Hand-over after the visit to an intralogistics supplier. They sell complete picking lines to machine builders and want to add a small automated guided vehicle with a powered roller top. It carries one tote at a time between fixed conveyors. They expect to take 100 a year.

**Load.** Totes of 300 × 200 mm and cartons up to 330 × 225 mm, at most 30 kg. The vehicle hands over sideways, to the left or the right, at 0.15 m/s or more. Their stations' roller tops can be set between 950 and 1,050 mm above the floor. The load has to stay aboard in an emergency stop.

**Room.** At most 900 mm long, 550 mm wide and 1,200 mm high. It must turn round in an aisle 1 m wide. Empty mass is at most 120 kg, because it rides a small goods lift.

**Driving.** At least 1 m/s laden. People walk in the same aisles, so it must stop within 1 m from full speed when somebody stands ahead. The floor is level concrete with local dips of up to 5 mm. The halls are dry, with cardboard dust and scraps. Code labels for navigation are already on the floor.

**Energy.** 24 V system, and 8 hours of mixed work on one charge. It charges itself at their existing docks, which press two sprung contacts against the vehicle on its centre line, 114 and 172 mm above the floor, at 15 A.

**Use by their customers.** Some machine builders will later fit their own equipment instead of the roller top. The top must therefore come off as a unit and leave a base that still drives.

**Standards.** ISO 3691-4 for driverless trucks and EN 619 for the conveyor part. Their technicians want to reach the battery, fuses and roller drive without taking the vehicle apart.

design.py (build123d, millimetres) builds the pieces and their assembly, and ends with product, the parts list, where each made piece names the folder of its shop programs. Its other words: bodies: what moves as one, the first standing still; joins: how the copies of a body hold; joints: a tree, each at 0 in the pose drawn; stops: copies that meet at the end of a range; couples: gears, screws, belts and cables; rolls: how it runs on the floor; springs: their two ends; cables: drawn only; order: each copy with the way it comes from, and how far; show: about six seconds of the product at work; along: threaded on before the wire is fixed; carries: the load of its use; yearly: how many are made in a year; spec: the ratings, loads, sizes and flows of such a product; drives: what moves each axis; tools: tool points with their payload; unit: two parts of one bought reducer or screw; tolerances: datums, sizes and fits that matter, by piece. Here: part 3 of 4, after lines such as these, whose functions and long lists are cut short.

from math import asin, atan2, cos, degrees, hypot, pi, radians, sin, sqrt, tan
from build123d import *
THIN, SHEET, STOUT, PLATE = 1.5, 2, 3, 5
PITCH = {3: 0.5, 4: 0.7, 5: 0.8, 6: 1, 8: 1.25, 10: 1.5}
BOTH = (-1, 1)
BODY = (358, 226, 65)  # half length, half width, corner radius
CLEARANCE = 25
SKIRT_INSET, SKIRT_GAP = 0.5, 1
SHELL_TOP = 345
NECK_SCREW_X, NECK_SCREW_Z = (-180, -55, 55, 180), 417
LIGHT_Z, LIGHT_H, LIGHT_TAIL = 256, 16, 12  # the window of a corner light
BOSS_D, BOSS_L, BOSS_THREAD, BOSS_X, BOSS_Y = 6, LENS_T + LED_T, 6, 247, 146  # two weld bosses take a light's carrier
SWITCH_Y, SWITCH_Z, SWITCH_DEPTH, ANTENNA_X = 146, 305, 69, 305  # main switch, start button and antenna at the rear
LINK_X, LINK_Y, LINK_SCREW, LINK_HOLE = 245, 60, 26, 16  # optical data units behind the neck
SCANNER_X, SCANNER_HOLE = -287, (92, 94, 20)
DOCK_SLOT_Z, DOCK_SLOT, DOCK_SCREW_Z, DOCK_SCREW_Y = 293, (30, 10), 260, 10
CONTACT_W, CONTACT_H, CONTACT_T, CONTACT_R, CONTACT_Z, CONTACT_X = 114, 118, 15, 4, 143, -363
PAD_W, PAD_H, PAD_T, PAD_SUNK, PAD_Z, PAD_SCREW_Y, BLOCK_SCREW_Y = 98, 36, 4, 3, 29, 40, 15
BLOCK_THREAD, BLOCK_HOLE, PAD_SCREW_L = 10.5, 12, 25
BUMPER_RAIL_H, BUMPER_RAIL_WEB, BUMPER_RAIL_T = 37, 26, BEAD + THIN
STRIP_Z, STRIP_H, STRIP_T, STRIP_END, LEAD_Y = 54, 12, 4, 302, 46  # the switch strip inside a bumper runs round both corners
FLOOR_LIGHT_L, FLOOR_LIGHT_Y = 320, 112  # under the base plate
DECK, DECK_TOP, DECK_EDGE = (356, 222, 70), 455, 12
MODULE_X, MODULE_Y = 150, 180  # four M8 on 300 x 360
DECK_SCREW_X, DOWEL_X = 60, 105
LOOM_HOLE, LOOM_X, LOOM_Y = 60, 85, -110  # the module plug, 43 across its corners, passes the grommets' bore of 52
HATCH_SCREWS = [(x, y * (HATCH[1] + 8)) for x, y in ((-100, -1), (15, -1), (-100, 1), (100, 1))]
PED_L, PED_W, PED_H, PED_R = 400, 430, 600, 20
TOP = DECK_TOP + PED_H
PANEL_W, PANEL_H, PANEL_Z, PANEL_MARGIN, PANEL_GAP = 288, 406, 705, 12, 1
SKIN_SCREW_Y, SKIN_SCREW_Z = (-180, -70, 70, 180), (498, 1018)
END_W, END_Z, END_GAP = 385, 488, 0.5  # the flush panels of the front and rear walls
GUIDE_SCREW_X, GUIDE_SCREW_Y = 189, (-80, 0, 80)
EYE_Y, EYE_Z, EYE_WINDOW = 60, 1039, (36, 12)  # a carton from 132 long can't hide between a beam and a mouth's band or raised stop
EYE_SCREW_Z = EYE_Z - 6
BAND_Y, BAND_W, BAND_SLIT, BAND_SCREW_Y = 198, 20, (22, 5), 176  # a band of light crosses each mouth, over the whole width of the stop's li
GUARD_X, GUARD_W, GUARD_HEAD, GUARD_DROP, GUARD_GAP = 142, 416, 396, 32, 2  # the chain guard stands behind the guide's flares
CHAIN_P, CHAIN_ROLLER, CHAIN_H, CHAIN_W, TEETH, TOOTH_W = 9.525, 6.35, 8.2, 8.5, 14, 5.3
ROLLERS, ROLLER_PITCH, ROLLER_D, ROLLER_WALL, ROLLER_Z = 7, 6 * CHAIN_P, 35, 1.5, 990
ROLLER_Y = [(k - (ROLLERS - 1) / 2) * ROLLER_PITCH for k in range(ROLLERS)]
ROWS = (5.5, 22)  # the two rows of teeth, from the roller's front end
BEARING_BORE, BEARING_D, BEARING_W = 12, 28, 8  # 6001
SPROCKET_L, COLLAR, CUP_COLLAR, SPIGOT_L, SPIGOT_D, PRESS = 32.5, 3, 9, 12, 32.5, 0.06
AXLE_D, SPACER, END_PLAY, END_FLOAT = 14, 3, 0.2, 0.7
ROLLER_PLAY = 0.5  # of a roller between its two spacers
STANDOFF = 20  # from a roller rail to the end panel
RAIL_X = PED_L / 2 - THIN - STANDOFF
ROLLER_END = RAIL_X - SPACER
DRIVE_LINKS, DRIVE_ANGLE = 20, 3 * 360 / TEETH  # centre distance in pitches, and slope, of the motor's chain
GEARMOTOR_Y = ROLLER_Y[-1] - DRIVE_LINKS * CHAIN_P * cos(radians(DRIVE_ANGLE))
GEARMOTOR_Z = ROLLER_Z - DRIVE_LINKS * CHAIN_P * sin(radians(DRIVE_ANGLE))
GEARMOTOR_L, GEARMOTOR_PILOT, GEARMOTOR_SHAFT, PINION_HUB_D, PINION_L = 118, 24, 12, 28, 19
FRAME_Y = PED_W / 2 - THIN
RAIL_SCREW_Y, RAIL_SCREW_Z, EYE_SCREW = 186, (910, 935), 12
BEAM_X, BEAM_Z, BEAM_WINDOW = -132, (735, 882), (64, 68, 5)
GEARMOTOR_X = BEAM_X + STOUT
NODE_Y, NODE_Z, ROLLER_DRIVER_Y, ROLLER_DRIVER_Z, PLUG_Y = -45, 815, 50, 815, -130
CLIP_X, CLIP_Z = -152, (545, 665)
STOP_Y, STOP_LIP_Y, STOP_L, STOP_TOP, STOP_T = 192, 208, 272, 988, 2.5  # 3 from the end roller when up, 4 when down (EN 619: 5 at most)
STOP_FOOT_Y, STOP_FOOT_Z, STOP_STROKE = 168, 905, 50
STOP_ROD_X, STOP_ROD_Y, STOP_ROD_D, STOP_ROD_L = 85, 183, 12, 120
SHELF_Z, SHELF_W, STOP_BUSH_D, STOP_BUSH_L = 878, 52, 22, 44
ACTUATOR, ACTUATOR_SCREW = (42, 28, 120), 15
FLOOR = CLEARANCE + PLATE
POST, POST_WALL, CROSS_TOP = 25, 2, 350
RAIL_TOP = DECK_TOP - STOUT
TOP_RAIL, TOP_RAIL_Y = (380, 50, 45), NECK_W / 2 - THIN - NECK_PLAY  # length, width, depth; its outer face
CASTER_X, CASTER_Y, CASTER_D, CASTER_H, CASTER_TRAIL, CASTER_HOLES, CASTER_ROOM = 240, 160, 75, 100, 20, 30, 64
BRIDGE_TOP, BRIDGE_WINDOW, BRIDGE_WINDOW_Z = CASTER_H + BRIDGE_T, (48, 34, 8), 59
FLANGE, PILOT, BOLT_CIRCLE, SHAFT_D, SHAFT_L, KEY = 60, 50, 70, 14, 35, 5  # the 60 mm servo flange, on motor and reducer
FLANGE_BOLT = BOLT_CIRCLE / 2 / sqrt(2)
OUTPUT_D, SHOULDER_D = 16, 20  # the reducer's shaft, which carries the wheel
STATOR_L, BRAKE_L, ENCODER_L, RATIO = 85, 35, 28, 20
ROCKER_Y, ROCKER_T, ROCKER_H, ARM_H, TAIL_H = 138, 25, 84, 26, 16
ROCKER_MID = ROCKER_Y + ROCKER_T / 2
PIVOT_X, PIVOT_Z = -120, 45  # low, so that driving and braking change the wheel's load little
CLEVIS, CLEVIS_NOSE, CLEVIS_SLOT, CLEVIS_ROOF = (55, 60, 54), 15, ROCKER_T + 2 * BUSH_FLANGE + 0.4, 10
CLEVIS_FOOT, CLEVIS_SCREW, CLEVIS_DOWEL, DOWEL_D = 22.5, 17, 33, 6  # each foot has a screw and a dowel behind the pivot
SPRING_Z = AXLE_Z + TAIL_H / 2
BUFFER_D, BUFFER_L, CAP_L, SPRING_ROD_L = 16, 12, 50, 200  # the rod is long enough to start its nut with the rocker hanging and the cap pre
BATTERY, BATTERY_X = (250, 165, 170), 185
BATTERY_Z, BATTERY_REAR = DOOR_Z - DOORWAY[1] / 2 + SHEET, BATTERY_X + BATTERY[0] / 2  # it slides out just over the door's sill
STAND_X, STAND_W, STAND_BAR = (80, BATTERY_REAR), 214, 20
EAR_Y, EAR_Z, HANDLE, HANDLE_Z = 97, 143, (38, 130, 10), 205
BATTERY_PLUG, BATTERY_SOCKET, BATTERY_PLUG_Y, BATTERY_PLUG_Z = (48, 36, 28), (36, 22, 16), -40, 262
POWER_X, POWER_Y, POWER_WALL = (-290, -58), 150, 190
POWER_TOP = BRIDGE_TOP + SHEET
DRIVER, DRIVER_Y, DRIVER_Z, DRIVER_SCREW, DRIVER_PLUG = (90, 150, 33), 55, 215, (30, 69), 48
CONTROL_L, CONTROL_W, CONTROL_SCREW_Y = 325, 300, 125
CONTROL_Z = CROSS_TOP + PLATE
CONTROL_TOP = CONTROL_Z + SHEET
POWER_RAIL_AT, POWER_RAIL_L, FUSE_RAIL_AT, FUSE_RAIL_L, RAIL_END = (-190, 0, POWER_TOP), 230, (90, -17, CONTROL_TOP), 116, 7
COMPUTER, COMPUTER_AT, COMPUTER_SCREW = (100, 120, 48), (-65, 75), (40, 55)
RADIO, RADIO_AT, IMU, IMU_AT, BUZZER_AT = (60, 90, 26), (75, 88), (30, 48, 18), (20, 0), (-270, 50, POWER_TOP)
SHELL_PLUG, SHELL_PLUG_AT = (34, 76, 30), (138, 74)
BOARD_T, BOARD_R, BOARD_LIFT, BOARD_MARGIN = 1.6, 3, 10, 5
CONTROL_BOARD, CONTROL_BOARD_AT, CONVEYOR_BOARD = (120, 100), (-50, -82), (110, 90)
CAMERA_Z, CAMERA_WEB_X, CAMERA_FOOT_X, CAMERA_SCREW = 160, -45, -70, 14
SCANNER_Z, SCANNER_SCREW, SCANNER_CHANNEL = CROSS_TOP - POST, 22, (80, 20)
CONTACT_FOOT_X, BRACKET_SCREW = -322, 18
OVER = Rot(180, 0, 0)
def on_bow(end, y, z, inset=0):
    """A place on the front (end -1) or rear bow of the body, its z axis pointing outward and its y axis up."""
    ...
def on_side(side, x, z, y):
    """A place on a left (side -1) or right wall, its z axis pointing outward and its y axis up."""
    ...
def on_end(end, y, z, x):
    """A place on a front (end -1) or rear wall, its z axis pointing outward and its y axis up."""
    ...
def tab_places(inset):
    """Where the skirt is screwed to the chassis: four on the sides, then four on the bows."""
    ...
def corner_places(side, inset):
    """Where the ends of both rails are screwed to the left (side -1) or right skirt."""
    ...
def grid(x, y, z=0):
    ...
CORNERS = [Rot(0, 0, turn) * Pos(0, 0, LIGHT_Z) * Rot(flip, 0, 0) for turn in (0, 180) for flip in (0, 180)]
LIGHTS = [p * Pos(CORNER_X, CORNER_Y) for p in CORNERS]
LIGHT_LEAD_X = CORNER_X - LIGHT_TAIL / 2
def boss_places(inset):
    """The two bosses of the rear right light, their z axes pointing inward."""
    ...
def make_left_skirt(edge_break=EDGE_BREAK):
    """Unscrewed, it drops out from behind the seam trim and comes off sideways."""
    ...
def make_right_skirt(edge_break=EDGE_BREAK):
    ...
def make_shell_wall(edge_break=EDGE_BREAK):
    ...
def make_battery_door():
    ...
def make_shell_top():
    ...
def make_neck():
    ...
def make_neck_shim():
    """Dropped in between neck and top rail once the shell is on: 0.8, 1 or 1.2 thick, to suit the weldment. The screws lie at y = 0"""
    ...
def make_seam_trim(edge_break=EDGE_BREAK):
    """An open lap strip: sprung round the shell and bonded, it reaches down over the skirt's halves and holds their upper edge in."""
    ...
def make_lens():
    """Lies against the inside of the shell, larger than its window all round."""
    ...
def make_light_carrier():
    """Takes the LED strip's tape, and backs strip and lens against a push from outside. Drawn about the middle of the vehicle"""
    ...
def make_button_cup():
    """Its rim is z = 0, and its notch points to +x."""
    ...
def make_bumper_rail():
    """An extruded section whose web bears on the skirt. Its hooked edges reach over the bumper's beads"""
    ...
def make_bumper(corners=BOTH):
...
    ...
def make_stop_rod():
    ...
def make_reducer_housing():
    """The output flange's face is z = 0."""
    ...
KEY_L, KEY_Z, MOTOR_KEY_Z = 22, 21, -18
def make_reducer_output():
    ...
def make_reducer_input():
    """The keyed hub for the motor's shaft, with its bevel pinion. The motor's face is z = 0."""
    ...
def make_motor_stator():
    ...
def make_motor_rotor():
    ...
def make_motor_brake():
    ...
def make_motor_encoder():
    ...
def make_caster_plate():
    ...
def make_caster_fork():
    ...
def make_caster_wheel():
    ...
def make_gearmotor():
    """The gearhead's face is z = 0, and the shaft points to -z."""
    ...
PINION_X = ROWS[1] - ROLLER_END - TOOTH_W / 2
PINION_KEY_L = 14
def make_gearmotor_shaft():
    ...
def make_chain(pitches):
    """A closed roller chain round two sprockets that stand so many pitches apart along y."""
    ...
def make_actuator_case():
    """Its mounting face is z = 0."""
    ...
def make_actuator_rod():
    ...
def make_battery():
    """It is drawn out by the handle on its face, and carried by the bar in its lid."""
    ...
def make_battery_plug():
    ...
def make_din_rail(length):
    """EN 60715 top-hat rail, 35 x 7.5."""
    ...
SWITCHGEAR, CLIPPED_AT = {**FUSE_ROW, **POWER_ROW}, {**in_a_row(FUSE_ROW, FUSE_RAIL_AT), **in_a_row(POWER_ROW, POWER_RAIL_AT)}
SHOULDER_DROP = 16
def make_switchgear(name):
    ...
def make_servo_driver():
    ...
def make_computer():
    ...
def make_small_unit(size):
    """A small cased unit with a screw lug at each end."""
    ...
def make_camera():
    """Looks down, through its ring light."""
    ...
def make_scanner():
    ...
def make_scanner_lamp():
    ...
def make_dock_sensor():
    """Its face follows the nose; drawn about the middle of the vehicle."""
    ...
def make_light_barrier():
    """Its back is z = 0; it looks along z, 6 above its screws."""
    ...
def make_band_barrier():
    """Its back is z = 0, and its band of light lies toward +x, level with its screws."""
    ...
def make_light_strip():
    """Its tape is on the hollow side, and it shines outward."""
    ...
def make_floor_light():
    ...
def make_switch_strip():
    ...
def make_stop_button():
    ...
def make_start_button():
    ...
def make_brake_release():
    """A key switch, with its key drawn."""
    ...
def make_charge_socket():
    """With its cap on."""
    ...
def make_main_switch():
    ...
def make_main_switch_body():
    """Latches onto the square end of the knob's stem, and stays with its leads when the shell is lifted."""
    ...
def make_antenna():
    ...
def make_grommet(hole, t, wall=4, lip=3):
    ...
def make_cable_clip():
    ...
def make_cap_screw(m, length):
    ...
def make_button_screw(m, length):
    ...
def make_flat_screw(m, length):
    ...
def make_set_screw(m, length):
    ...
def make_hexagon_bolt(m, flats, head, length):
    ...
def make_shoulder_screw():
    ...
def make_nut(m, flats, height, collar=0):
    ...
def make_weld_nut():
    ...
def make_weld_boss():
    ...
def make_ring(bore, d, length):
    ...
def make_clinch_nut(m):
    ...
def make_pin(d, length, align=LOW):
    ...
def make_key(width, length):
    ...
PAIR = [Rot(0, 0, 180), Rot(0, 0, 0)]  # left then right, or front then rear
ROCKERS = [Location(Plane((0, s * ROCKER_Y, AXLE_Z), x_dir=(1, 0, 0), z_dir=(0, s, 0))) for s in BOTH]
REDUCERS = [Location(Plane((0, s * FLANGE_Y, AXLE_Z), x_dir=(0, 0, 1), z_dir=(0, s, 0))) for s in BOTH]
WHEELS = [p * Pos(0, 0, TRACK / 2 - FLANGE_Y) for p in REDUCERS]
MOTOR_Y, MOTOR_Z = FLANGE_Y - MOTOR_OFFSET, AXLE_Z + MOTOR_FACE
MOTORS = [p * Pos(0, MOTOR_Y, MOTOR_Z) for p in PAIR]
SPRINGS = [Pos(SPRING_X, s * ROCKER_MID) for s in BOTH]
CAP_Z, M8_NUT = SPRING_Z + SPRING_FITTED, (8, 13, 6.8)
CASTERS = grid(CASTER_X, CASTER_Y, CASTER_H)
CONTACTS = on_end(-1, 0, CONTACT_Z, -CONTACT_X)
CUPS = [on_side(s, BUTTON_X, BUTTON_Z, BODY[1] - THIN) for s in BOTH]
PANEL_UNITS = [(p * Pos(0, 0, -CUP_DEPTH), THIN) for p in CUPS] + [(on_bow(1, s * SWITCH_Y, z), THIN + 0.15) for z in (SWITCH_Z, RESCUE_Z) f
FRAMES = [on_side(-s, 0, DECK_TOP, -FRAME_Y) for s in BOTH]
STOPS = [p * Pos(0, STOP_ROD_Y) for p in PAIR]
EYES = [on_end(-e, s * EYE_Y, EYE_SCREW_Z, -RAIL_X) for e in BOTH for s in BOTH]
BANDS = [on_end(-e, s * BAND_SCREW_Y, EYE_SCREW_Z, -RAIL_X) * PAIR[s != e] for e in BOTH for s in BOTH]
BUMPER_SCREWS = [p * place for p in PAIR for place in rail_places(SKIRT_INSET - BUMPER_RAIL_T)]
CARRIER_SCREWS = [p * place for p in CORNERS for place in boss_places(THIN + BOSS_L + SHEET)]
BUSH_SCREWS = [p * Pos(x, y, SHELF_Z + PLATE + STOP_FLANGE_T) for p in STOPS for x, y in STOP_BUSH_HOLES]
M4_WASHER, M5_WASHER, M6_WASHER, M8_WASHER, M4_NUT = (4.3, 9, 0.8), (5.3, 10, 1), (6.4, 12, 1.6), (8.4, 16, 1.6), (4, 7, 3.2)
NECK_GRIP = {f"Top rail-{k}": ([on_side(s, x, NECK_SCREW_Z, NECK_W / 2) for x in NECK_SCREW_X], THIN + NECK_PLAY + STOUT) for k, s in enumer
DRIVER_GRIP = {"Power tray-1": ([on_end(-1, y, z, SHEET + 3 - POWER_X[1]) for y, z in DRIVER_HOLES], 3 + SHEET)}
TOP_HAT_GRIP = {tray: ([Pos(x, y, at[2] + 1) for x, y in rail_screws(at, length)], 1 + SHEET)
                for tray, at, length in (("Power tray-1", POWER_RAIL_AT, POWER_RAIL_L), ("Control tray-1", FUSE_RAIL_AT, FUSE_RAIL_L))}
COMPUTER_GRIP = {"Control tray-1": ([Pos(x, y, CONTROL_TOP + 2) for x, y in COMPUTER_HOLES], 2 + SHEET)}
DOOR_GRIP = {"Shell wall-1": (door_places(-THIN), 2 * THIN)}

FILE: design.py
SKIRT_GRIP = {skirt: (corner_places(s, SKIRT_INSET - BUMPER_RAIL_T), BUMPER_RAIL_T + THIN + 0.1) for skirt, s in zip(("Left skirt-1", "Right skirt-1"), BOTH)}
HATCH_GRIP = {"Deck plate-1": ([Pos(x, y, DECK_TOP + THIN) for x, y in HATCH_SCREWS], THIN + STOUT)}
PANEL_GRIP = {f"Side frame-{k}": ([on_side(s, u, PANEL_Z + v, FRAME_Y + THIN) for u, v in PANEL_SCREWS], THIN + SHEET) for k, s in enumerate(BOTH, 1)}
SILL_GRIP = {f"Sill-{k}": ([on_end(e, y, SKIN_SCREW_Z[0], PED_L / 2) for y in SKIN_SCREW_Y], THIN + SHEET) for k, e in enumerate(BOTH, 1)}
GUIDE_GRIP = {f"Roller rail-{k}": ([Pos(e * GUIDE_SCREW_X, y, TOP) for y in GUIDE_SCREW_Y], THIN + STOUT) for k, e in enumerate(BOTH, 1)}
UNIT_GRIP = {"Control tray-1": ([Pos(x, y, CONTROL_TOP + 2) for x, y in SMALL_UNIT_HOLES], 2 + SHEET),
             "Motor beam-1": ([on_end(1, y, z, BEAM_X + 2) for y, z in ROLLER_DRIVER_HOLES + PLUG_HOLES], 2 + SHEET),
             "Shell top-1": ([Pos(LINK_X + x, y, z) for x, y, z in grid(LINK_SCREW, LINK_Y, SHELL_TOP + 2)], 2 + SHEET),
             "Power tray-1": ([Pos(x, y, POWER_TOP + 2) for x, y in BUZZER_HOLES], 2 + SHEET)}
RAIL_GRIP = {f"Side frame-{k}": ([on_end(e, s * RAIL_SCREW_Y, z, RAIL_X + STOUT) for e in BOTH for z in RAIL_SCREW_Z], STOUT + SHEET) for k, s in enumerate(BOTH, 1)}
TENSION_GRIP = {"Motor beam-1": ([on_end(1, y, z, GEARMOTOR_X + M6_WASHER[2]) for y, z in TENSION_HOLES], M6_WASHER[2] + STOUT + SHEET)}


def screws_of(grips):
    return [place for places, _ in grips.values() for place in places]


def nuts_of(*groups):
    return [(sheet, place * Pos(0, 0, -grip) * OVER) for grips in groups for sheet, (places, grip) in grips.items() for place in places]


CLINCH_NUTS = {3: nuts_of(UNIT_GRIP), 6: nuts_of(RAIL_GRIP, TENSION_GRIP),
               4: nuts_of(NECK_GRIP, DRIVER_GRIP, TOP_HAT_GRIP, COMPUTER_GRIP, DOOR_GRIP, HATCH_GRIP, PANEL_GRIP, SILL_GRIP, GUIDE_GRIP, SKIRT_GRIP)}


def along_x(x, y, z):
    """A place on a roller's axis or the gearmotor's: z points to the rear, and x up."""
    return Location(Plane((x, y, z), x_dir=(0, 0, 1), z_dir=(1, 0, 0)))


ROLLER_AT = [along_x(0, y, ROLLER_Z) for y in ROLLER_Y]
AXLE_ENDS = [p * turn * Pos(0, 0, -RAIL_X) for p in ROLLER_AT for turn in (Location(), OVER)]
ROLLER_ENDS = [p * Pos(0, 0, SPACER + play) for p, play in zip(AXLE_ENDS, (0, ROLLER_PLAY) * ROLLERS)]
GEARMOTOR_AT, PINION_AT = along_x(GEARMOTOR_X, GEARMOTOR_Y, GEARMOTOR_Z), along_x(PINION_X, GEARMOTOR_Y, GEARMOTOR_Z)

if __name__ == "__main__":
    m3x6, m3x8, m4x8 = make_cap_screw(3, 6), make_cap_screw(3, 8), make_cap_screw(4, 8)
    m4x12, m5x16, m5x20 = make_cap_screw(4, 12), make_cap_screw(5, 16), make_cap_screw(5, 20)
    round_m3x6, round_m4x6, round_m4x8 = make_button_screw(3, 6), make_button_screw(4, 6), make_button_screw(4, 8)
    round_m5x8, round_m5x10, round_m6x12, round_m8x16 = make_button_screw(5, 8), make_button_screw(5, 10), make_button_screw(6, 12), make_button_screw(8, 16)
    post_m3 = make_ring(3, 4.2, BOARD_LIFT)

    def copies(piece, places):
        return [(place if isinstance(place, Location) else Pos(*place)) * piece for place in places]

    assembly = Compound(children=[
        Pos(0, 0, CLEARANCE) * make_base_plate(),  # Base plate-1
        *copies(make_caster_bridge(), [Pos(x, y, BRIDGE_TOP) * PAIR[y > 0] for x, y, _ in CASTERS]),  # Caster bridge
        *copies(make_screw_tab(), tab_places(SKIRT_INSET + THIN)[:4] + tab_places(SKIRT_INSET + THIN + 0.05)[4:] + grid(MODULE_X, CONTROL_SCREW_Y, CONTROL_Z)),  # Screw tab
        *copies(make_post(), grid(MODULE_X, MODULE_Y, FLOOR)),  # Post

        *copies(make_rib(), [on_end(s, s * (MODULE_Y + POST / 2), FLOOR, s * e * MODULE_X) for e in BOTH for s in BOTH]),  # Rib
        *copies(make_cross_tube(), [on_side(-1, e * MODULE_X, CROSS_TOP - POST / 2, -CROSS_L / 2) for e in BOTH]),  # Cross tube
        *copies(make_top_rail(), [p * Pos(0, TOP_RAIL_Y, RAIL_TOP) for p in PAIR]),  # Top rail
        *copies(make_weld_nut(), [Pos(e * x, s * MODULE_Y, RAIL_TOP - STOUT) * OVER for s in BOTH for e in BOTH for x in (DECK_SCREW_X, MODULE_X)]),  # Weld nut
        *copies(make_clinch_nut(3), [place for _, place in CLINCH_NUTS[3]]),  # Clinch nut M3
        *copies(make_clinch_nut(4), [place for _, place in CLINCH_NUTS[4]]),  # Clinch nut M4
        *copies(make_clinch_nut(6), [place for _, place in CLINCH_NUTS[6]]),  # Clinch nut M6
        *copies(make_caster_plate(), CASTERS),  # Caster plate
        *copies(make_caster_fork(), CASTERS),  # Caster fork
        *copies(make_caster_wheel(), [on_side(s, x + CASTER_TRAIL, CASTER_D / 2, s * y + 14) for x, y, _ in CASTERS for s in BOTH]),  # Caster wheel
        *copies(round_m6x12, [Pos(*at) * Pos(*hole) * OVER for at in CASTERS for hole in grid(CASTER_HOLES, CASTER_HOLES, -PLATE)]),  # Caster screw

        ROCKERS[0] * make_left_rocker(),  # Left rocker-1
        ROCKERS[1] * make_right_rocker(),  # Right rocker-1
        *copies(make_pivot_bush(), [on_side(j, PIVOT_X, PIVOT_Z, j * s * ROCKER_MID + ROCKER_T / 2) for s in BOTH for j in BOTH]),  # Pivot bush
        *copies(make_clevis(), [(PIVOT_X, s * ROCKER_MID, FLOOR) for s in BOTH]),  # Clevis
        *copies(make_shoulder_screw(), [on_side(s, PIVOT_X, PIVOT_Z, ROCKER_MID + CLEVIS[1] / 2) for s in BOTH]),  # Pivot screw
        *copies(make_ring(10.5, 20, 2), [on_side(s, PIVOT_X, PIVOT_Z, ROCKER_MID - CLEVIS[1] / 2) * OVER for s in BOTH]),  # Pivot washer
        *copies(make_nut(10, 16, 8.4, 3), [on_side(s, PIVOT_X, PIVOT_Z, ROCKER_MID - CLEVIS[1] / 2 - 2) * OVER for s in BOTH]),  # Pivot nut
        *copies(round_m8x16, [Pos(x, y, CLEARANCE) * OVER for x, y in under_clevises(CLEVIS_SCREW)]),  # Clevis screw
        *copies(make_reducer_housing(), REDUCERS),  # Reducer housing
        *copies(make_reducer_output(), REDUCERS),  # Reducer output
        *copies(make_reducer_input(), MOTORS),  # Reducer input
        *copies(m5x20, [p * Pos(*at) for p in ROCKERS for at in grid(FLANGE_BOLT, FLANGE_BOLT, ROCKER_T)]),  # Reducer screw
        *copies(make_motor_stator(), MOTORS),  # Motor stator
        *copies(make_motor_rotor(), MOTORS),  # Motor rotor
        *copies(make_motor_brake(), MOTORS),  # Motor brake
        *copies(make_motor_encoder(), MOTORS),  # Motor encoder
        *copies(m5x16, [p * Pos(*at) for p in MOTORS for at in grid(FLANGE_BOLT, FLANGE_BOLT, 8)]),  # Motor screw
        *copies(make_key(KEY, KEY_L), [p * Pos(OUTPUT_D / 2 - 0.5, 0, KEY_Z) for p in REDUCERS] + [p * Pos(SHAFT_D / 2 - 0.5, 0, MOTOR_KEY_Z) for p in MOTORS]),  # Shaft key
        *copies(make_wheel_hub(), WHEELS),  # Wheel hub
        *copies(make_tyre(), WHEELS),  # Tyre
        *copies(make_end_washer(), [p * Pos(0, 0, HUB_FRONT) for p in WHEELS]),  # End washer
        *copies(m5x16, [p * Pos(0, 0, HUB_FRONT + END_WASHER[1]) for p in WHEELS]),  # Wheel screw
        *copies(make_hexagon_bolt(8, 13, 5.3, SPRING_ROD_L), [p * Pos(0, 0, CLEARANCE) * OVER for p in SPRINGS]),  # Spring rod
        *copies(make_nut(*M8_NUT), [p * Pos(0, 0, FLOOR) for p in SPRINGS]),  # Rod nut
        *copies(make_buffer(), [p * Pos(0, 0, z) for z in (FLOOR + M8_NUT[2], CAP_Z - CAP_L - BUFFER_L) for p in SPRINGS]),  # Buffer
        *copies(make_spring(), [p * Pos(0, 0, SPRING_Z) for p in SPRINGS]),  # Spring
        *copies(make_spring_cap(), [p * Pos(0, 0, CAP_Z) for p in SPRINGS]),  # Spring cap
        *copies(make_nut(*M8_NUT, 2.4), [p * Pos(0, 0, CAP_Z + CAP_OUTSIDE[0][1]) for p in SPRINGS]),  # Preload nut

        Pos(0, 0, FLOOR) * make_camera_bracket(),  # Camera bracket-1
        Pos(0, 0, CAMERA_Z) * make_camera(),  # Floor camera-1
        *copies(m3x8, grid(CAMERA_SCREW, CAMERA_SCREW, CAMERA_Z + STOUT)),  # Camera screw
        *copies(round_m5x10, [(CONTACT_FOOT_X, s * BRACKET_SCREW, FLOOR + PLATE) for s in BOTH]),  # Bracket screw
        *copies(make_battery_stand(), [on_end(1, 0, FLOOR, x) for x in STAND_X]),  # Battery stand
        Pos(BATTERY_X, 0, BATTERY_Z - SHEET) * make_battery_tray(),  # Battery tray-1
        Pos(BATTERY_X, 0, BATTERY_Z) * make_battery(),  # Battery-1
        on_end(1, BATTERY_PLUG_Y, BATTERY_PLUG_Z, BATTERY_REAR) * make_battery_plug(),  # Battery plug-1
        *copies(round_m5x8, [on_end(1, s * EAR_Y, EAR_Z, BATTERY_REAR + SHEET) for s in BOTH]),  # Battery screw
        *copies(make_ring(*M5_WASHER), [(x, y, POWER_TOP) for x, y in POWER_SCREWS]),  # Tray washer
        *copies(round_m5x8, [(x, y, POWER_TOP + M5_WASHER[2]) for x, y in POWER_SCREWS] + [(CAMERA_FOOT_X, s * BRACKET_SCREW, FLOOR + STOUT) for s in BOTH]),  # Tray screw
        Pos(0, 0, BRIDGE_TOP) * make_power_tray(),  # Power tray-1
        *copies(make_servo_driver(), [on_end(-1, s * DRIVER_Y, DRIVER_Z, SHEET - POWER_X[1]) for s in BOTH]),  # Servo driver
        *copies(round_m4x8, screws_of(DRIVER_GRIP)),  # Driver screw
        Pos(*POWER_RAIL_AT) * make_din_rail(POWER_RAIL_L),  # Power rail-1
        Pos(*FUSE_RAIL_AT) * make_din_rail(FUSE_RAIL_L),  # Fuse rail-1
        *copies(round_m4x6, screws_of(TOP_HAT_GRIP)),  # Top-hat screw
        Pos(CLIPPED_AT["Breaker"]) * make_switchgear("Breaker"),  # Breaker-1
        Pos(CLIPPED_AT["Drive fuse"]) * make_switchgear("Drive fuse"),  # Drive fuse-1
        Pos(CLIPPED_AT["Conveyor fuse"]) * make_switchgear("Conveyor fuse"),  # Conveyor fuse-1
        Pos(CLIPPED_AT["Logic fuse"]) * make_switchgear("Logic fuse"),  # Logic fuse-1
        Pos(CLIPPED_AT["Brake fuse"]) * make_switchgear("Brake fuse"),  # Brake fuse-1
        Pos(CLIPPED_AT["Charge fuse"]) * make_switchgear("Charge fuse"),  # Charge fuse-1
        Pos(CLIPPED_AT["Socket fuse"]) * make_switchgear("Socket fuse"),  # Socket fuse-1
        Pos(CLIPPED_AT["Contactor"]) * make_switchgear("Contactor"),  # Contactor-1
        Pos(CLIPPED_AT["Charge relay"]) * make_switchgear("Charge relay"),  # Charge relay-1
        Pos(CLIPPED_AT["Minus terminal"]) * make_switchgear("Minus terminal"),  # Minus terminal-1
        Pos(CLIPPED_AT["Converter"]) * make_switchgear("Converter"),  # Converter-1
        Pos(CLIPPED_AT["Brake relay"]) * make_switchgear("Brake relay"),  # Brake relay-1
        Pos(CLIPPED_AT["Safety controller"]) * make_switchgear("Safety controller"),  # Safety controller-1
        Pos(SCANNER_X, 0, SCANNER_Z) * make_scanner_bracket(),  # Scanner bracket-1
        Pos(SCANNER_X, 0, SCANNER_Z) * make_scanner(),  # Laser scanner-1
        on_end(-1, -17, SCANNER_Z + 15, 31 - SCANNER_X) * make_scanner_lamp(),  # Scanner lamp-1
        *copies(m4x8, [Pos(SCANNER_X + x, y, SCANNER_Z - STOUT) * OVER for x, y, _ in grid(SCANNER_SCREW, SCANNER_SCREW)]),  # Scanner screw
        Pos(0, 0, CONTROL_Z) * make_control_tray(),  # Control tray-1
        Pos(LOOM_X, LOOM_Y, CONTROL_Z) * make_grommet(LOOM_HOLE, SHEET),  # Tray grommet-1
        *copies(round_m4x6, grid(MODULE_X, CONTROL_SCREW_Y, CONTROL_TOP) + screws_of(COMPUTER_GRIP)),  # Control screw
        Pos(*COMPUTER_AT, CONTROL_TOP) * make_computer(),  # Computer-1
        Pos(*RADIO_AT, CONTROL_TOP) * make_small_unit(RADIO),  # Radio-1
        Pos(*IMU_AT, CONTROL_TOP) * make_small_unit(IMU),  # Inertial unit-1
        Pos(*BUZZER_AT) * make_small_unit(IMU),  # Buzzer-1
        Pos(*SHELL_PLUG_AT, CONTROL_TOP) * make_small_unit(SHELL_PLUG),  # Shell plug-1
        *copies(m3x6, screws_of(UNIT_GRIP)),  # Unit screw
        Pos(*CONTROL_BOARD_AT, CONTROL_Z + BOARD_LIFT) * make_control_board(),  # Control board-1
        *copies(post_m3, [(x, y, CONTROL_Z) for x, y in CONTROL_POSTS] + [on_end(1, y, z, BEAM_X - SHEET) for y, z in NODE_POSTS]),  # Board standoff
        *copies(m3x6, [(x, y, CONTROL_Z + BOARD_LIFT + BOARD_T) for x, y in CONTROL_POSTS] + [on_end(1, y, z, BEAM_X - SHEET + BOARD_LIFT + BOARD_T) for y, z in NODE_POSTS]),  # Board screw

        Location() * make_left_skirt(),  # Left skirt-1
        Location() * make_right_skirt(),  # Right skirt-1
        *copies(round_m4x8, tab_places(SKIRT_INSET)[:4]),  # Skirt screw
        *copies(make_bumper_rail(), [p * Pos(0, 0, CLEARANCE) for p in PAIR]),  # Bumper rail
        *copies(make_switch_strip(), [p * Pos(0, 0, STRIP_Z) for p in PAIR]),  # Switch strip
        *copies(make_bumper(), [p * Pos(0, 0, CLEARANCE) for p in PAIR]),  # Bumper
        *copies(make_button_screw(4, 12), BUMPER_SCREWS),  # Bumper screw
        *copies(make_floor_light(), [(0, s * FLOOR_LIGHT_Y, CLEARANCE) for s in BOTH]),  # Floor light
        Pos(0, 0, FLOOR) * make_contact_bracket(),  # Contact bracket-1
        CONTACTS * make_contact_block(),  # Contact block-1
        *copies(make_contact_pad(), [CONTACTS * Pos(0, s * PAD_Z, -PAD_SUNK) for s in BOTH]),  # Contact pad
        *copies(make_flat_screw(4, PAD_SCREW_L), [CONTACTS * Pos(*at) for at in grid(PAD_SCREW_Y, PAD_Z, PAD_T - PAD_SUNK)]),  # Pad screw
        *copies(make_nut(*M4_NUT), [CONTACTS * Pos(*at) * OVER for k in (0, 1) for at in grid(PAD_SCREW_Y, PAD_Z, -CONTACT_T - k * M4_NUT[2])]),  # Pad nut
        *copies(make_cap_screw(4, 14), [CONTACTS * Pos(s * BLOCK_SCREW_Y, 0, -CONTACT_T - PLATE) * OVER for s in BOTH]),  # Block screw
        Location() * make_shell_wall(),  # Shell wall-1
        Pos(0, 0, SHELL_TOP - SHEET) * make_shell_top(),  # Shell top-1
        Pos(0, 0, SHELL_TOP) * make_neck(),  # Neck-1
        *copies(make_neck_shim(), [on_side(s, 0, NECK_SCREW_Z, TOP_RAIL_Y) for s in BOTH]),  # Neck shim
        Location() * make_seam_trim(),  # Seam trim-1
        Location() * make_battery_door(),  # Battery door-1
        *copies(round_m4x6, screws_of(DOOR_GRIP)),  # Door screw
        Pos(LINK_X, 0, SHELL_TOP - SHEET) * make_grommet(LINK_HOLE, SHEET, 2.5, 1.5),  # Shell grommet-1
        *copies(make_lens(), LIGHTS),  # Lens
        *copies(make_light_strip(), LIGHTS),  # Light strip
        *copies(make_weld_boss(), [p * place for p in CORNERS for place in boss_places(THIN)]),  # Weld boss
        *copies(make_light_carrier(), CORNERS),  # Light carrier
        *copies(round_m4x6, CARRIER_SCREWS),  # Carrier screw
        *copies(make_button_cup(), [p * Rot(0, 0, 90) for p in CUPS]),  # Button cup
        *copies(make_stop_button(), [p for p, _ in PANEL_UNITS[:2]]),  # Stop button
        PANEL_UNITS[2][0] * make_main_switch(),  # Main switch-1
        PANEL_UNITS[2][0] * make_main_switch_body(),  # Main switch body-1
        PANEL_UNITS[3][0] * make_start_button(),  # Start button-1
        PANEL_UNITS[4][0] * make_brake_release(),  # Brake release-1
        PANEL_UNITS[5][0] * make_charge_socket(),  # Charge socket-1
        PANEL_UNITS[6][0] * make_antenna(),  # Antenna-1
        *copies(make_nut(22, 27, 4), [p * Pos(0, 0, -wall) * OVER for p, wall in PANEL_UNITS]),  # Panel nut
        *copies(make_small_unit((30, 2 * LINK_SCREW + 10, 28)), [Pos(LINK_X, s * LINK_Y, SHELL_TOP) * Rot(0, 0, 90) for s in BOTH]),  # Data unit
        Location() * make_dock_sensor(),  # Dock sensor-1
        *copies(round_m3x6, [on_end(-1, s * DOCK_SCREW_Y, DOCK_SCREW_Z, BODY[0] - 0.04) for s in BOTH]),  # Dock screw
        *copies(round_m4x8, screws_of(NECK_GRIP)),  # Neck screw
        Pos(0, 0, RAIL_TOP) * make_deck_plate(),  # Deck plate-1
        Pos(0, 0, DECK_TOP - DECK_EDGE) * make_deck_edge(),  # Deck edge-1
        *copies(make_pin(DOWEL_D, 10), [(s * DOWEL_X, s * MODULE_Y, RAIL_TOP) for s in BOTH] + [(x, y, CLEARANCE) for x, y in under_clevises(CLEVIS_DOWEL)]),  # Dowel
        Pos(LOOM_X, LOOM_Y, RAIL_TOP) * make_grommet(LOOM_HOLE, STOUT),  # Deck grommet-1
        Pos(0, 0, DECK_TOP) * make_hatch_cover(),  # Hatch cover-1
        *copies(round_m4x8, screws_of(HATCH_GRIP)),  # Hatch screw
        *copies(round_m8x16, grid(DECK_SCREW_X, MODULE_Y, DECK_TOP)),  # Deck screw

        *copies(make_side_frame(), FRAMES),  # Side frame
        *copies(make_cable_clip(), [on_side(1, CLIP_X, z, SHEET - FRAME_Y) for z in CLIP_Z]),  # Cable clip
        *copies(make_sill(), [p * Pos(PED_L / 2 - THIN, 0, DECK_TOP + SHEET) for p in PAIR]),  # Sill
        Pos(BEAM_X, 0, NODE_Z) * make_motor_beam(),  # Motor beam-1
        *copies(make_ring(*M8_WASHER), grid(MODULE_X, MODULE_Y, DECK_TOP + 2 * SHEET)),  # Module washer
        *copies(make_cap_screw(8, 20), grid(MODULE_X, MODULE_Y, DECK_TOP + 2 * SHEET + M8_WASHER[2])),  # Module screw
        *copies(make_stop_shelf(), [Pos(0, 0, SHELF_Z + PLATE / 2) * turn * Pos(0, STOP_ROD_Y) for turn in (OVER, Location())]),  # Stop shelf
        *copies(make_stop_bush(), [p * Pos(e * STOP_ROD_X, 0, SHELF_Z + PLATE) for p in STOPS for e in BOTH]),  # Stop bush
        *copies(make_ring(*M4_WASHER), BUSH_SCREWS),  # Bush washer
        *copies(m4x12, [p * Pos(0, 0, M4_WASHER[2]) for p in BUSH_SCREWS]),  # Bush screw
        *copies(make_actuator_case(), [p * Pos(0, 0, SHELF_Z) for p in STOPS]),  # Actuator case
        *copies(make_actuator_rod(), [p * Pos(0, 0, SHELF_Z) for p in STOPS]),  # Actuator rod
        *copies(m4x12, [p * Pos(e * ACTUATOR_SCREW, 0, SHELF_Z + PLATE) for p in STOPS for e in BOTH]),  # Actuator screw
        *copies(make_stop_blade(), [p * Pos(0, 0, STOP_FOOT_Z) for p in STOPS]),  # Stop blade
        *copies(make_stop_rod(), [p * Pos(e * STOP_ROD_X, 0, STOP_FOOT_Z) for p in STOPS for e in BOTH]),  # Stop rod
        *copies(round_m5x10, [p * Pos(k * STOP_ROD_X, 0, STOP_FOOT_Z + STOP_T) for p in STOPS for k in (-1, 1, 0)]),  # Blade screw
        GEARMOTOR_AT * make_gearmotor(),  # Gearmotor-1
        GEARMOTOR_AT * make_gearmotor_shaft(),  # Gearmotor shaft-1
        on_end(1, GEARMOTOR_Y, GEARMOTOR_Z, BEAM_X) * make_motor_plate(),  # Motor plate-1
        *copies(round_m5x10, [GEARMOTOR_AT * Pos(*at) * OVER for at in grid(FLANGE_BOLT, FLANGE_BOLT, -STOUT)]),  # Gearmotor screw
        *copies(make_ring(*M6_WASHER), [on_end(1, y, z, GEARMOTOR_X) for y, z in TENSION_HOLES]),  # Tension washer
        *copies(round_m6x12, screws_of(TENSION_GRIP)),  # Tension screw
        PINION_AT * Pos(GEARMOTOR_SHAFT / 2 - 0.5, 0, PINION_L / 2) * make_key(PINION_KEY, PINION_KEY_L),  # Sprocket key-1
        PINION_AT * make_motor_sprocket(),  # Motor sprocket-1
        PINION_AT * on_side(1, 0, SET_SCREW_Z, GEARMOTOR_SHAFT / 2 + 8) * make_set_screw(4, 8),  # Set screw-1
        on_end(1, NODE_Y, NODE_Z, BEAM_X - SHEET + BOARD_LIFT) * make_conveyor_board(),  # Conveyor board-1
        on_end(1, ROLLER_DRIVER_Y, ROLLER_DRIVER_Z, BEAM_X) * make_small_unit(ROLLER_DRIVER),  # Roller driver-1
        on_end(1, PLUG_Y, NODE_Z, BEAM_X) * make_small_unit(PLUG),  # Module plug-1
        Pos(0, 0, DRIP_Z) * make_drip_tray(),  # Drip tray-1
        *copies(round_m4x8, [(x, y, DRIP_Z + THIN) for x, y in DRIP_SCREWS]),  # Drip screw
        *copies(make_roller_rail(), [p * Pos(RAIL_X, 0, ROLLER_Z) for p in PAIR]),  # Roller rail
        *copies(make_ring(4, 7.1, STANDOFF), [on_end(e, y, SKIN_SCREW_Z[1], RAIL_X) for e in BOTH for y in SKIN_SCREW_Y]),  # Skin standoff
        *copies(make_button_screw(6, 10), screws_of(RAIL_GRIP)),  # Rail screw
        *copies(make_roller_tube(), [p * Pos(0, 0, SPROCKET_L - ROLLER_END) for p in ROLLER_AT]),  # Roller tube
        *copies(make_roller_sprocket(), ROLLER_ENDS[::2]),  # Roller sprocket
        *copies(make_end_cup(), ROLLER_ENDS[1::2]),  # End cup
        *copies(make_roller_axle(), ROLLER_AT),  # Roller axle
        *copies(make_ring(BEARING_BORE, 17.1, BEARING_W), ROLLER_ENDS),  # Bearing inner ring
        *copies(make_ring(17.2, BEARING_D, BEARING_W), ROLLER_ENDS),  # Bearing outer ring
        *copies(make_axle_spacer(), AXLE_ENDS),  # Axle spacer
        *copies(round_m8x16, [on_end(e, y, ROLLER_Z, RAIL_X + STOUT) for e in BOTH for y in ROLLER_Y]),  # Axle screw
        *copies(make_chain(round(ROLLER_PITCH / CHAIN_P)), [p * Pos(0, 0, ROWS[k % 2] - ROLLER_END) for k, p in enumerate(ROLLER_AT[1:], 1)]),  # Roller chain
        ROLLER_AT[-1] * Pos(0, 0, ROWS[1] - ROLLER_END) * Rot(0, 0, DRIVE_ANGLE) * make_chain(DRIVE_LINKS),  # Motor chain-1
        *copies(make_light_barrier(), EYES),  # Light barrier
        *copies(make_band_barrier(), BANDS),  # Band barrier
        *copies(m3x8, [on_end(e, y + j * EYE_SCREW, EYE_SCREW_Z, RAIL_X + STOUT) for e in BOTH for y in SENSOR_Y for j in BOTH]),  # Barrier screw
        *copies(make_pedestal_skin(), [p * Pos(0, 0, DECK_TOP) for p in PAIR[::-1]]),  # Pedestal skin
        *copies(make_end_panel(), [on_end(e, 0, END_Z, PED_L / 2) for e in BOTH]),  # End panel
        *copies(round_m4x6, [on_end(e, y, z, PED_L / 2) for e in BOTH for y in SKIN_SCREW_Y for z in SKIN_SCREW_Z]),  # Skin screw
        *copies(make_guide(), [p * Pos(0, 0, TOP) for p in PAIR]),  # Guide

        on_end(-1, 0, ROLLER_Z, GUARD_X) * make_chain_guard(),  # Chain guard-1
        *copies(round_m4x8, screws_of(GUIDE_GRIP)),  # Guide screw
        *copies(make_access_panel(), [on_side(s, 0, PANEL_Z, FRAME_Y + THIN) for s in BOTH]),  # Access panel
        *copies(round_m4x6, screws_of(PANEL_GRIP)),  # Panel screw
    ])


# ---------------------------------------------------------------- cables
# Between the grommets and clips that are drawn, they are bundled and tied to posts and trays every 100

# The keyed sockets on the two boards: their middle, and their poles. They are JST XH; inertial unit and dock sensor take the smaller PH, so that no other lead fits there. Each lead bears a label with its socket's name
CONTROL_SOCKETS = {"dock": (-40, 42, 3), "safety": (-27, 42, 2), "computer": (-14, 42, 3), "imu": (14, 42, 4), "buzzer": (27, 42, 2), "battery": (40, 42, 3),
                   "supply": (-40, -42, 2), "charge": (-27, -42, 2), "front lights": (-14, -42, 2), "floor lights": (14, -42, 2), "rear lights": (27, -42, 2), "module": (40, -42, 3),
                   "drivers": (-50, 26, 3), "left data": (49, -26, 4), "right data": (49, 26, 4)}
CONVEYOR_SOCKETS = {"supply": (-34, -37, 4), "roller driver": (34, -37, 4), "left stop": (-15, -37, 5), "right stop": (15, -37, 5),
                    "left emitter": (-36, 37, 2), "left receiver": (-16, 37, 3), "right receiver": (16, 37, 3), "right emitter": (36, 37, 2),
                    "left band emitter": (-42, 16, 2), "left band receiver": (-42, 24, 3), "right band emitter": (42, 16, 2), "right band receiver": (42, 24, 3)}
RED, BLUE, BLACK, SIGNAL, SAFETY, LAN, POWER = "red rubber", "blue rubber", "black rubber", "grey rubber", "yellow rubber", "green rubber", "orange rubber"
BEND = 3.25  # a cable's bend radius, in diameters
LOOP_Y, TIE_Y = MOTOR_Y + 95, MOTOR_Y + 50  # how far a motor's loops reach, and where they are tied


def lead(d, finish, start, end, legs):
    """A cable on the chassis. Each leg runs along one axis, to the coordinate given or to that of the end; the corners are rounded."""
    corners = [Vector(start)]
    for leg in legs.split():
        axis, point = "xyz".index(leg[0]), list(corners[-1])
        point[axis] = float(leg[1:] or end[axis])
        corners.append(Vector(point))
    corners[-1] = Vector(end)
    ways = [(b - a).normalized() for a, b in zip(corners, corners[1:])]
    points = [(corners[0], ways[0])]
    for corner, before, after in zip(corners[1:], ways, ways[1:]):
        points += [(corner - before * BEND * d, before), (corner + after * BEND * d, after)]
    return {"d": d, "finish": finish, "through": [["chassis", list(at), list(way)] for at, way in points + [(corners[-1], ways[-1])]]}


def motor_lead(d, finish, s, socket, tie, end, legs="y"):
    """A free loop from a socket (y, z) on the swinging motor to a tie (x, z) on the chassis, and a lead on from there."""
    rocker, cable = "left rocker" if s < 0 else "right rocker", lead(d, finish, (tie[0], s * TIE_Y, tie[1]), end, legs)
    cable["through"][:0] = [[rocker, [0, s * socket[0], socket[1]], [0, s, 0]], [rocker, [-28, s * LOOP_Y, socket[1]], [-0.8, 0.6 * s, 0]]]
    return cable


def terminal(name, x, y=0):
    """A terminal on a shoulder of the switchgear."""
    return tuple(CLIPPED_AT[name] + Vector(x, y, SWITCHGEAR[name][1] - SHOULDER_DROP))


def battery_plug(k):
    """Plus, data and minus leave its left side, one over the other."""
    return BATTERY_REAR + BATTERY_PLUG[2] / 2, BATTERY_PLUG_Y - BATTERY_PLUG[0] / 2, BATTERY_PLUG_Z + 10 * k


def driver_plug(s, row, y=0):
    """Row -1 takes the power, row 1 the signals."""
    return DRIVER_FACE - 9, s * (DRIVER_Y + y), DRIVER_Z + row * DRIVER_PLUG


def driver_side(s, z=0):
    """The outer end of a row of plugs, or the safety socket between them."""
    x, y = (DRIVER_FACE - 4.5, -6) if z else (POWER_X[1] - SHEET - 19, 3)
    return x, s * (DRIVER_Y + DRIVER[0] / 2 + y), DRIVER_Z + z


def shell_plug(y, z=20):
    """The half that is lifted off with the shell."""
    return SHELL_PLUG_AT[0] + SHELL_PLUG[0] / 2, SHELL_PLUG_AT[1] + y, CONTROL_TOP + z


def shell_socket(y):
    return on_unit(SHELL_PLUG_AT, SHELL_PLUG, 0, y)


def computer_socket(s, y):
    return COMPUTER_AT[0] + s * (COMPUTER[0] / 2 + 4), COMPUTER_AT[1] + y, CONTROL_TOP + 20


def on_unit(at, size, x=0, y=0):
    return at[0] + x, at[1] + y, CONTROL_TOP + size[2]


def on_beam(y, z, size):
    return BEAM_X + size[2], y, z


def control(name):
    x, y, _ = CONTROL_SOCKETS[name]
    return CONTROL_BOARD_AT[0] + x, CONTROL_BOARD_AT[1] + y, CONTROL_Z + BOARD_LIFT + BOARD_T


def conveyor(name):
    y, z, _ = CONVEYOR_SOCKETS[name]
    return BEAM_X - SHEET + BOARD_LIFT + BOARD_T, NODE_Y + y, NODE_Z + z


def behind(k, depth, x=0, y=0):
    """The back of a button, switch or antenna."""
    return tuple((PANEL_UNITS[k][0] * Pos(x, y, -depth)).position)


def corner_light(e, s, z=0):
    return e * LIGHT_LEAD_X, s * (BODY[1] - THIN - BOSS_L), LIGHT_Z + z


def strip(e):
    return tuple(on_bow(e, e * LEAD_Y, STRIP_Z, SKIRT_INSET - BUMPER_RAIL_T).position)


def pad(k):
    """The stud behind a charging pad."""
    return CONTACT_X + PAD_SUNK - PAD_T + PAD_SCREW_L, -PAD_SCREW_Y, CONTACT_Z + k * PAD_Z


def eye(e, s, y=EYE_Y):
    return e * RAIL_X, s * y, EYE_SCREW_Z


DRIVER_FACE = POWER_X[1] - SHEET - DRIVER[2]
WINDING, BRAKE_COIL, ENCODER = (MOTOR_Y + 41, MOTOR_Z + STATOR_L - 15), (MOTOR_Y + 39, MOTOR_Z + STATOR_L + 17), (MOTOR_Y + 38, MOTOR_Z + STATOR_L + BRAKE_L + 13)
BRAKE_TIE = (-112, BRAKE_COIL[1])

CABLES = [
    # Motor and encoder of each wheel to its driver; brakes to their relay
    *[motor_lead(d, finish, s, socket, driver_side(s, z)[::2], driver_side(s, z)) for s in BOTH for d, finish, socket, z in ((6, POWER, WINDING, -DRIVER_PLUG), (5, LAN, ENCODER, DRIVER_PLUG))],
    motor_lead(4, BLACK, -1, BRAKE_COIL, BRAKE_TIE, terminal("Brake relay", 37), "y x z"),
    motor_lead(4, BLACK, 1, BRAKE_COIL, BRAKE_TIE, terminal("Brake relay", 28), "y88 x-192 y z204 x z"),
    # Battery, main switch, breaker and fuses
    lead(6, RED, battery_plug(1), behind(2, SWITCH_DEPTH, 12), "y z232 x256 z x"),
    lead(6, RED, behind(2, SWITCH_DEPTH, -12), terminal("Breaker", 33), "x196 z444 y x z"),
    lead(6, BLUE, battery_plug(-1), terminal("Minus terminal", 33), "y-88 x60 z304 y x z"),
    lead(3, RED, terminal("Breaker", -27, -2), terminal("Logic fuse", -27), "z428 y z"),
    lead(3, RED, terminal("Breaker", -27, -8), terminal("Conveyor fuse", -27), "z432 y z"),
    lead(3, RED, terminal("Breaker", -32), terminal("Brake fuse", -32), "z428 y z"),
    lead(4, RED, terminal("Breaker", -32, -8), terminal("Charge fuse", -32), "z436 y z"),
    lead(6, RED, terminal("Breaker", -38), terminal("Drive fuse", -38), "z436 y z"),
    # Charging pads; the charging socket, which feeds the battery's side of the main switch
    lead(4, RED, pad(1), terminal("Charge relay", -37), "x-256 y-76 z200 y x z"),
    lead(4, RED, terminal("Charge relay", 33), terminal("Charge fuse", 37), "z188 x-184 z320 x168 y z424 x z"),
    lead(4, BLUE, pad(-1), terminal("Minus terminal", -37, -11), "x-256 y-68 z164 y x z"),
    lead(6, BLACK, behind(5, 34), shell_plug(20), "x196 z y x"),
    lead(4, RED, shell_socket(-18), terminal("Socket fuse", -28), "z436 x y z"),
    lead(4, POWER, behind(2, SWITCH_DEPTH, 12, 10), terminal("Socket fuse", 33), "x182 z430 y x z"),
    lead(4, BLUE, shell_socket(-6), terminal("Minus terminal", -28, -11), "z412 x-168 z300 y x z"),
    # Drive rail and conveyor rail
    lead(6, RED, terminal("Drive fuse", 33), terminal("Contactor", -33, -14), "z444 y-140 x-172 y z204 x z"),
    lead(3, RED, terminal("Conveyor fuse", 33), terminal("Contactor", -33, 4), "z420 x168 y-56 z320 x y z"),
    lead(5, RED, terminal("Contactor", 28, -14), driver_plug(-1, -1, 24), "z200 y-44 x-128 z y x"),
    lead(5, RED, terminal("Contactor", 37, -4), driver_plug(1, -1, -32), "z200 x-120 y z x"),
    lead(5, BLUE, terminal("Minus terminal", 33, -11), driver_plug(-1, -1, 12), "z x-120 y x"),
    lead(5, BLUE, terminal("Minus terminal", 33, 11), driver_plug(1, -1, 20), "z x-120 y x"),
    lead(3, RED, terminal("Contactor", 33, 14), on_beam(PLUG_Y - 8, NODE_Z - 14, PLUG), "z256 y-106 z300 x68 z486 y-206 x-152 z712 x-74 y z x"),
    lead(3, BLUE, terminal("Minus terminal", -28), on_beam(PLUG_Y, NODE_Z - 14, PLUG), "z312 x56 y-100 x76 z492 y-206 x-146 z706 x-68 y z x"),
    # Brake rail and brake release
    lead(3, RED, terminal("Brake fuse", 33), terminal("Brake relay", -28, -4), "z420 x144 z448 y x-196 z300 x z"),
    lead(3, BLUE, terminal("Minus terminal", -37, 11), terminal("Brake relay", -37, -4), "z192 x-248 y x z"),
    lead(4, BLACK, behind(4, 38), shell_plug(-20), "x200 z y x"),
    lead(4, BLACK, shell_socket(6), terminal("Brake relay", -37, 4), "z448 y x-196 z300 x z"),
    # Logic rail
    lead(3, RED, terminal("Logic fuse", 33), terminal("Converter", -37, -12), "z424 y x168 z316 x z"),
    lead(3, BLUE, terminal("Minus terminal", -28, 11), terminal("Converter", -28, 6), "z208 y z"),
    lead(4, BLACK, terminal("Converter", 28, 12), terminal("Safety controller", 28, -14), "z220 y z"),
    lead(4, BLACK, terminal("Converter", 28), computer_socket(-1, -18), "z268 y x-188 z x"),
    lead(4, BLACK, terminal("Converter", 37, -12), control("supply"), "z284 x y-156 z384 y z"),
    # Safety circuit
    lead(4, SAFETY, behind(0, 38), shell_plug(-10), "y-136 z336 y x168 z x"),
    lead(4, SAFETY, behind(1, 38), shell_plug(10), "y132 x192 z348 y z x"),
    lead(3.5, SAFETY, behind(5, 34, 0, -6), shell_plug(26, 10), "x188 z y x"),
    lead(3.5, SIGNAL, behind(3, 34), shell_plug(0), "x296 y x168 z x"),
    lead(6, SAFETY, shell_socket(18), terminal("Safety controller", 28, 14), "z412 x-116 y164 z320 y x z"),
    lead(3.5, SAFETY, strip(-1), terminal("Safety controller", -37, 14), "x-336 y z220 x z"),
    lead(3.5, SAFETY, strip(1), terminal("Safety controller", -28, 14), "x-140 y160 z220 x y z"),
    lead(5, SAFETY, (SCANNER_X, 6, SCANNER_Z), terminal("Safety controller", -37), "z304 x-324 y x z"),
    lead(3.5, SAFETY, terminal("Safety controller", -37, -14), terminal("Contactor", -33, 15), "z220 x-252 y x z"),
    lead(3.5, SAFETY, terminal("Safety controller", -28, -14), terminal("Brake relay", -28, 4), "z244 y92 z220 y z"),
    lead(5, SAFETY, terminal("Safety controller", 37, -14), driver_side(-1), "z284 x y-120 z y"),
    lead(5, SAFETY, terminal("Safety controller", 37), driver_side(1), "z248 y120 z x y"),
    lead(3, SIGNAL, terminal("Safety controller", 28), control("safety"), "z320 x-184 z380 y20 x y z"),
    # CAN and Ethernet
    lead(4, SIGNAL, control("computer"), computer_socket(1, -30), "z418 y x4 z x"),
    lead(4, SIGNAL, control("drivers"), driver_plug(-1, 1, 10), "z394 y-94 x-166 z y x"),
    lead(4, SIGNAL, driver_plug(-1, 1, -24), driver_plug(1, 1, -24), "x-118 y x"),
    lead(4, SIGNAL, control("battery"), battery_plug(0), "z384 y-92 x84 z x y"),
    lead(4, SIGNAL, control("module"), on_beam(PLUG_Y + 8, NODE_Z - 14, PLUG), "z395 x84 z480 y-206 x-158 z718 x-80 y z x"),
    lead(5, LAN, (SCANNER_X, -6, SCANNER_Z), computer_socket(-1, 0), "z296 y108 x-166 z y x"),
    lead(5, LAN, (0, 0, CAMERA_Z), computer_socket(-1, 30), "z342 y154 z x-138 y x"),
    lead(5, LAN, computer_socket(1, 10), (RADIO_AT[0] - RADIO[0] / 2, COMPUTER_AT[1] + 10, CONTROL_TOP + 20), "x"),
    lead(3, BLACK, on_unit(RADIO_AT, RADIO, 0, 28), behind(6, 18), "z396 x168 z316 x y z"),
    # Sensors, buzzer, charge relay and lights
    lead(3, SIGNAL, control("imu"), on_unit(IMU_AT, IMU), "z390 y x z"),
    lead(3, SIGNAL, control("buzzer"), (*BUZZER_AT[:2], POWER_TOP + IMU[2]), "z384 y-64 x-176 z252 x y z"),
    lead(3, SIGNAL, control("charge"), terminal("Charge relay", -28), "z380 y x-192 z188 x z"),
    lead(3, SIGNAL, control("dock"), (16 - BODY[0], -10, DOCK_SCREW_Z + 10), "z402 y-62 x-180 z y x"),
    lead(3, SIGNAL, control("left data"), (LINK_X - 3, 15 - LINK_Y, SHELL_TOP + 14), "z392 y-73 x196 y0 z328 x z y"),
    lead(3, SIGNAL, control("right data"), (LINK_X + 3, LINK_Y - 15, SHELL_TOP + 14), "z380 y38 x172 y0 z324 x z y"),
    lead(2.5, BLACK, control("front lights"), corner_light(-1, -1, 2.5), "z390 y-196 z x y"),
    lead(2.5, BLACK, corner_light(-1, -1, -2.5), corner_light(-1, 1), "y-196 z274 y-178 z y"),
    lead(2.5, BLACK, control("rear lights"), corner_light(1, -1, 2.5), "z390 y-196 z x y"),
    lead(2.5, BLACK, corner_light(1, -1, -2.5), corner_light(1, 1), "y-116 z308 y88 z y"),
    lead(2.5, BLACK, control("floor lights"), (-FLOOR_LIGHT_L / 2, -FLOOR_LIGHT_Y, CLEARANCE - 1.5), "z408 y-160 x-170 z130 x-150 z60 y-46 x-178 z y x"),
    lead(2.5, BLACK, (FLOOR_LIGHT_L / 2, -FLOOR_LIGHT_Y, CLEARANCE - 1.5), (FLOOR_LIGHT_L / 2, FLOOR_LIGHT_Y, CLEARANCE - 1.5), "x172 y x"),
    # Conveyor module
    lead(5, BLACK, on_beam(PLUG_Y + 6, NODE_Z + 4, PLUG), conveyor("supply"), "x-80 y z x"),
    lead(5, BLACK, on_beam(PLUG_Y - 6, NODE_Z + 14, PLUG), on_beam(ROLLER_DRIVER_Y - 16, ROLLER_DRIVER_Z + 14, ROLLER_DRIVER), "x-80 y x"),
    lead(4, SIGNAL, conveyor("roller driver"), on_beam(ROLLER_DRIVER_Y - 16, ROLLER_DRIVER_Z - 30, ROLLER_DRIVER), "x-88 z812 y z x"),
    lead(6, POWER, on_beam(ROLLER_DRIVER_Y + 16, ROLLER_DRIVER_Z + 36, ROLLER_DRIVER), (GEARMOTOR_X + GEARMOTOR_L, GEARMOTOR_Y, GEARMOTOR_Z), "x12 z y x"),
    lead(5, BLACK, conveyor("left stop"), (0, -STOP_ROD_Y, SHELF_Z - ACTUATOR[2]), "x z738 y z"),
    lead(5, BLACK, conveyor("right stop"), (0, STOP_ROD_Y, SHELF_Z - ACTUATOR[2]), "x z738 y z"),
    lead(3, SIGNAL, conveyor("left receiver"), eye(-1, -1), "x-108 z818 y-107 z728 x-190 z y x"),
    lead(3, SIGNAL, conveyor("right receiver"), eye(-1, 1), "x-108 y-52 z728 x-190 z y x"),
    lead(3, SIGNAL, conveyor("left emitter"), eye(1, -1), "x190 y z x"),
    lead(3, SIGNAL, conveyor("right emitter"), eye(1, 1), "x190 y z x"),
    lead(3, SIGNAL, conveyor("left band emitter"), eye(-1, -1, BAND_SCREW_Y), "x-96 z722 x-190 y-155 z y x"),
    lead(3, SIGNAL, conveyor("right band emitter"), eye(-1, 1, BAND_SCREW_Y), "x-96 z722 x-190 y155 z y x"),
    lead(3, SIGNAL, conveyor("left band receiver"), eye(1, -1, BAND_SCREW_Y), "x190 y-155 z y x"),
    lead(3, SIGNAL, conveyor("right band receiver"), eye(1, 1, BAND_SCREW_Y), "x190 y155 z y x"),
]


# ---------------------------------------------------------------- pieces

YELLOW, DARK, GREY = "#f2c812 paint", "#1d1b26 paint", "dark grey paint"
S235, DC01, ALU, C45, INOX = "mild steel S235", "steel DC01", "aluminium 6061-T6", "steel C45", "stainless steel 304"


def made(material, finish, *names):
    return {name: {"folder": name.lower().replace(" ", "_"), "material": material, "finish": finish} for name in names}


def standard(size, *names, finish="zinc steel"):
    return {name: {"bought": size, "finish": finish} for name in names}


def unit(what, finish, grams, threads=(), **more):
    return {"bought": what, "finish": finish, "grams": grams, **({"threads": list(threads)} if threads else {}), **more}


def thread(d, start, way, length, male=False, pitch=None):
    return {"male": male, "d": d, "pitch": pitch or PITCH[d], "from": list(start), "to": [a + length * b for a, b in zip(start, way)]}


X, Y, Z, DOWN, FRONT = (1, 0, 0), (0, 1, 0), (0, 0, 1), (0, 0, -1), (-1, 0, 0)
REDUCER = "right-angle planetary wheel reducer, size 60, 20:1, sealed tapered roller output bearings, 1500 N radial at 40 mm from the flange"
SERVO = "servo motor 24 V 200 W 3000 rpm 0.64 N m, size 60, with brake and 2500-line encoder"
GEARMOTOR = "brushless gear motor 24 V 40 W, 30:1, 100 rpm, with Hall sensors"
ACTUATOR_UNIT = "linear actuator 24 V 10 W, 50 mm stroke, 80 N, self-locking, with limit switches and a signal at each end"
CASTER = "twin-wheel swivel castor 75 mm, 80 kg, ball bearings"
MAIN_SWITCH = "rotary main switch 48 V 100 A, 22 mm central mounting, metal collar with locating lug"
SCANNER = "safety laser scanner 24 V 4 W, 270 degrees, with switched fields"
M22 = [thread(22, (0, 0, 0), DOWN, 14, True, 1.5)]

PIECES = {
    **made(S235, GREY, "Base plate", "Caster bridge", "Screw tab", "Post", "Rib", "Cross tube", "Top rail", "Scanner bracket", "Battery stand", "Battery tray"),
    **made(ALU, "aluminium", "Left rocker", "Right rocker", "Clevis", "Spring cap", "Wheel hub"),
    **made("phosphor bronze", "bronze", "Pivot bush"),
    **made("TPU", "#7a3524 rubber", "Tyre"),
    **made("free-cutting steel 11SMnPb30", "zinc steel", "End washer", "Axle spacer", "Roller axle"),
    **made("spring steel", "blackened steel", "Spring"),
    **made("acetal (POM)", "white plastic", "Stop bush"),
    **made("rubber PU", "black rubber", "Buffer"),  # 90 Shore A: it bears on the rim of the rocker's slot
    **made(S235, "zinc steel", "Camera bracket", "Contact bracket", "Motor plate"),
    **made(DC01, "zinc steel", "Power tray", "Control tray"),
    **made("FR4", "green", "Control board", "Conveyor board"),
    **made(DC01, DARK, "Left skirt", "Right skirt"),
    **made(DC01, YELLOW, "Shell wall", "Shell top", "Neck", "Button cup", "Battery door", "Hatch cover", "Pedestal skin", "End panel", "Access panel"),
    **made(DC01, "#c0221e paint", "Seam trim"),
    **made("acrylic", "#e6e4ff plastic", "Lens"),
    **made("aluminium 6063-T6", "aluminium", "Bumper rail"),
    **made("aluminium 5052-H32", "black paint", "Drip tray"),
    **made("aluminium 5052-H32", "aluminium", "Neck shim", "Light carrier"),
    **made("rubber EPDM", "black rubber", "Bumper"),
    **made("phenolic laminate", "#2f9a55 plastic", "Contact block"),
    **made("copper", "copper", "Contact pad"),
    **made(S235, YELLOW, "Deck plate", "Deck edge", "Side frame", "Sill", "Motor beam", "Stop shelf", "Stop blade"),
    **made(S235, "zinc steel", "Roller rail"),
    **made(INOX, "stainless steel", "Guide", "Chain guard", "Roller tube", "End cup", "Stop rod"),
    **made(C45, "blackened steel", "Roller sprocket", "Motor sprocket"),

    "Caster plate": unit(CASTER, "zinc steel", 260),
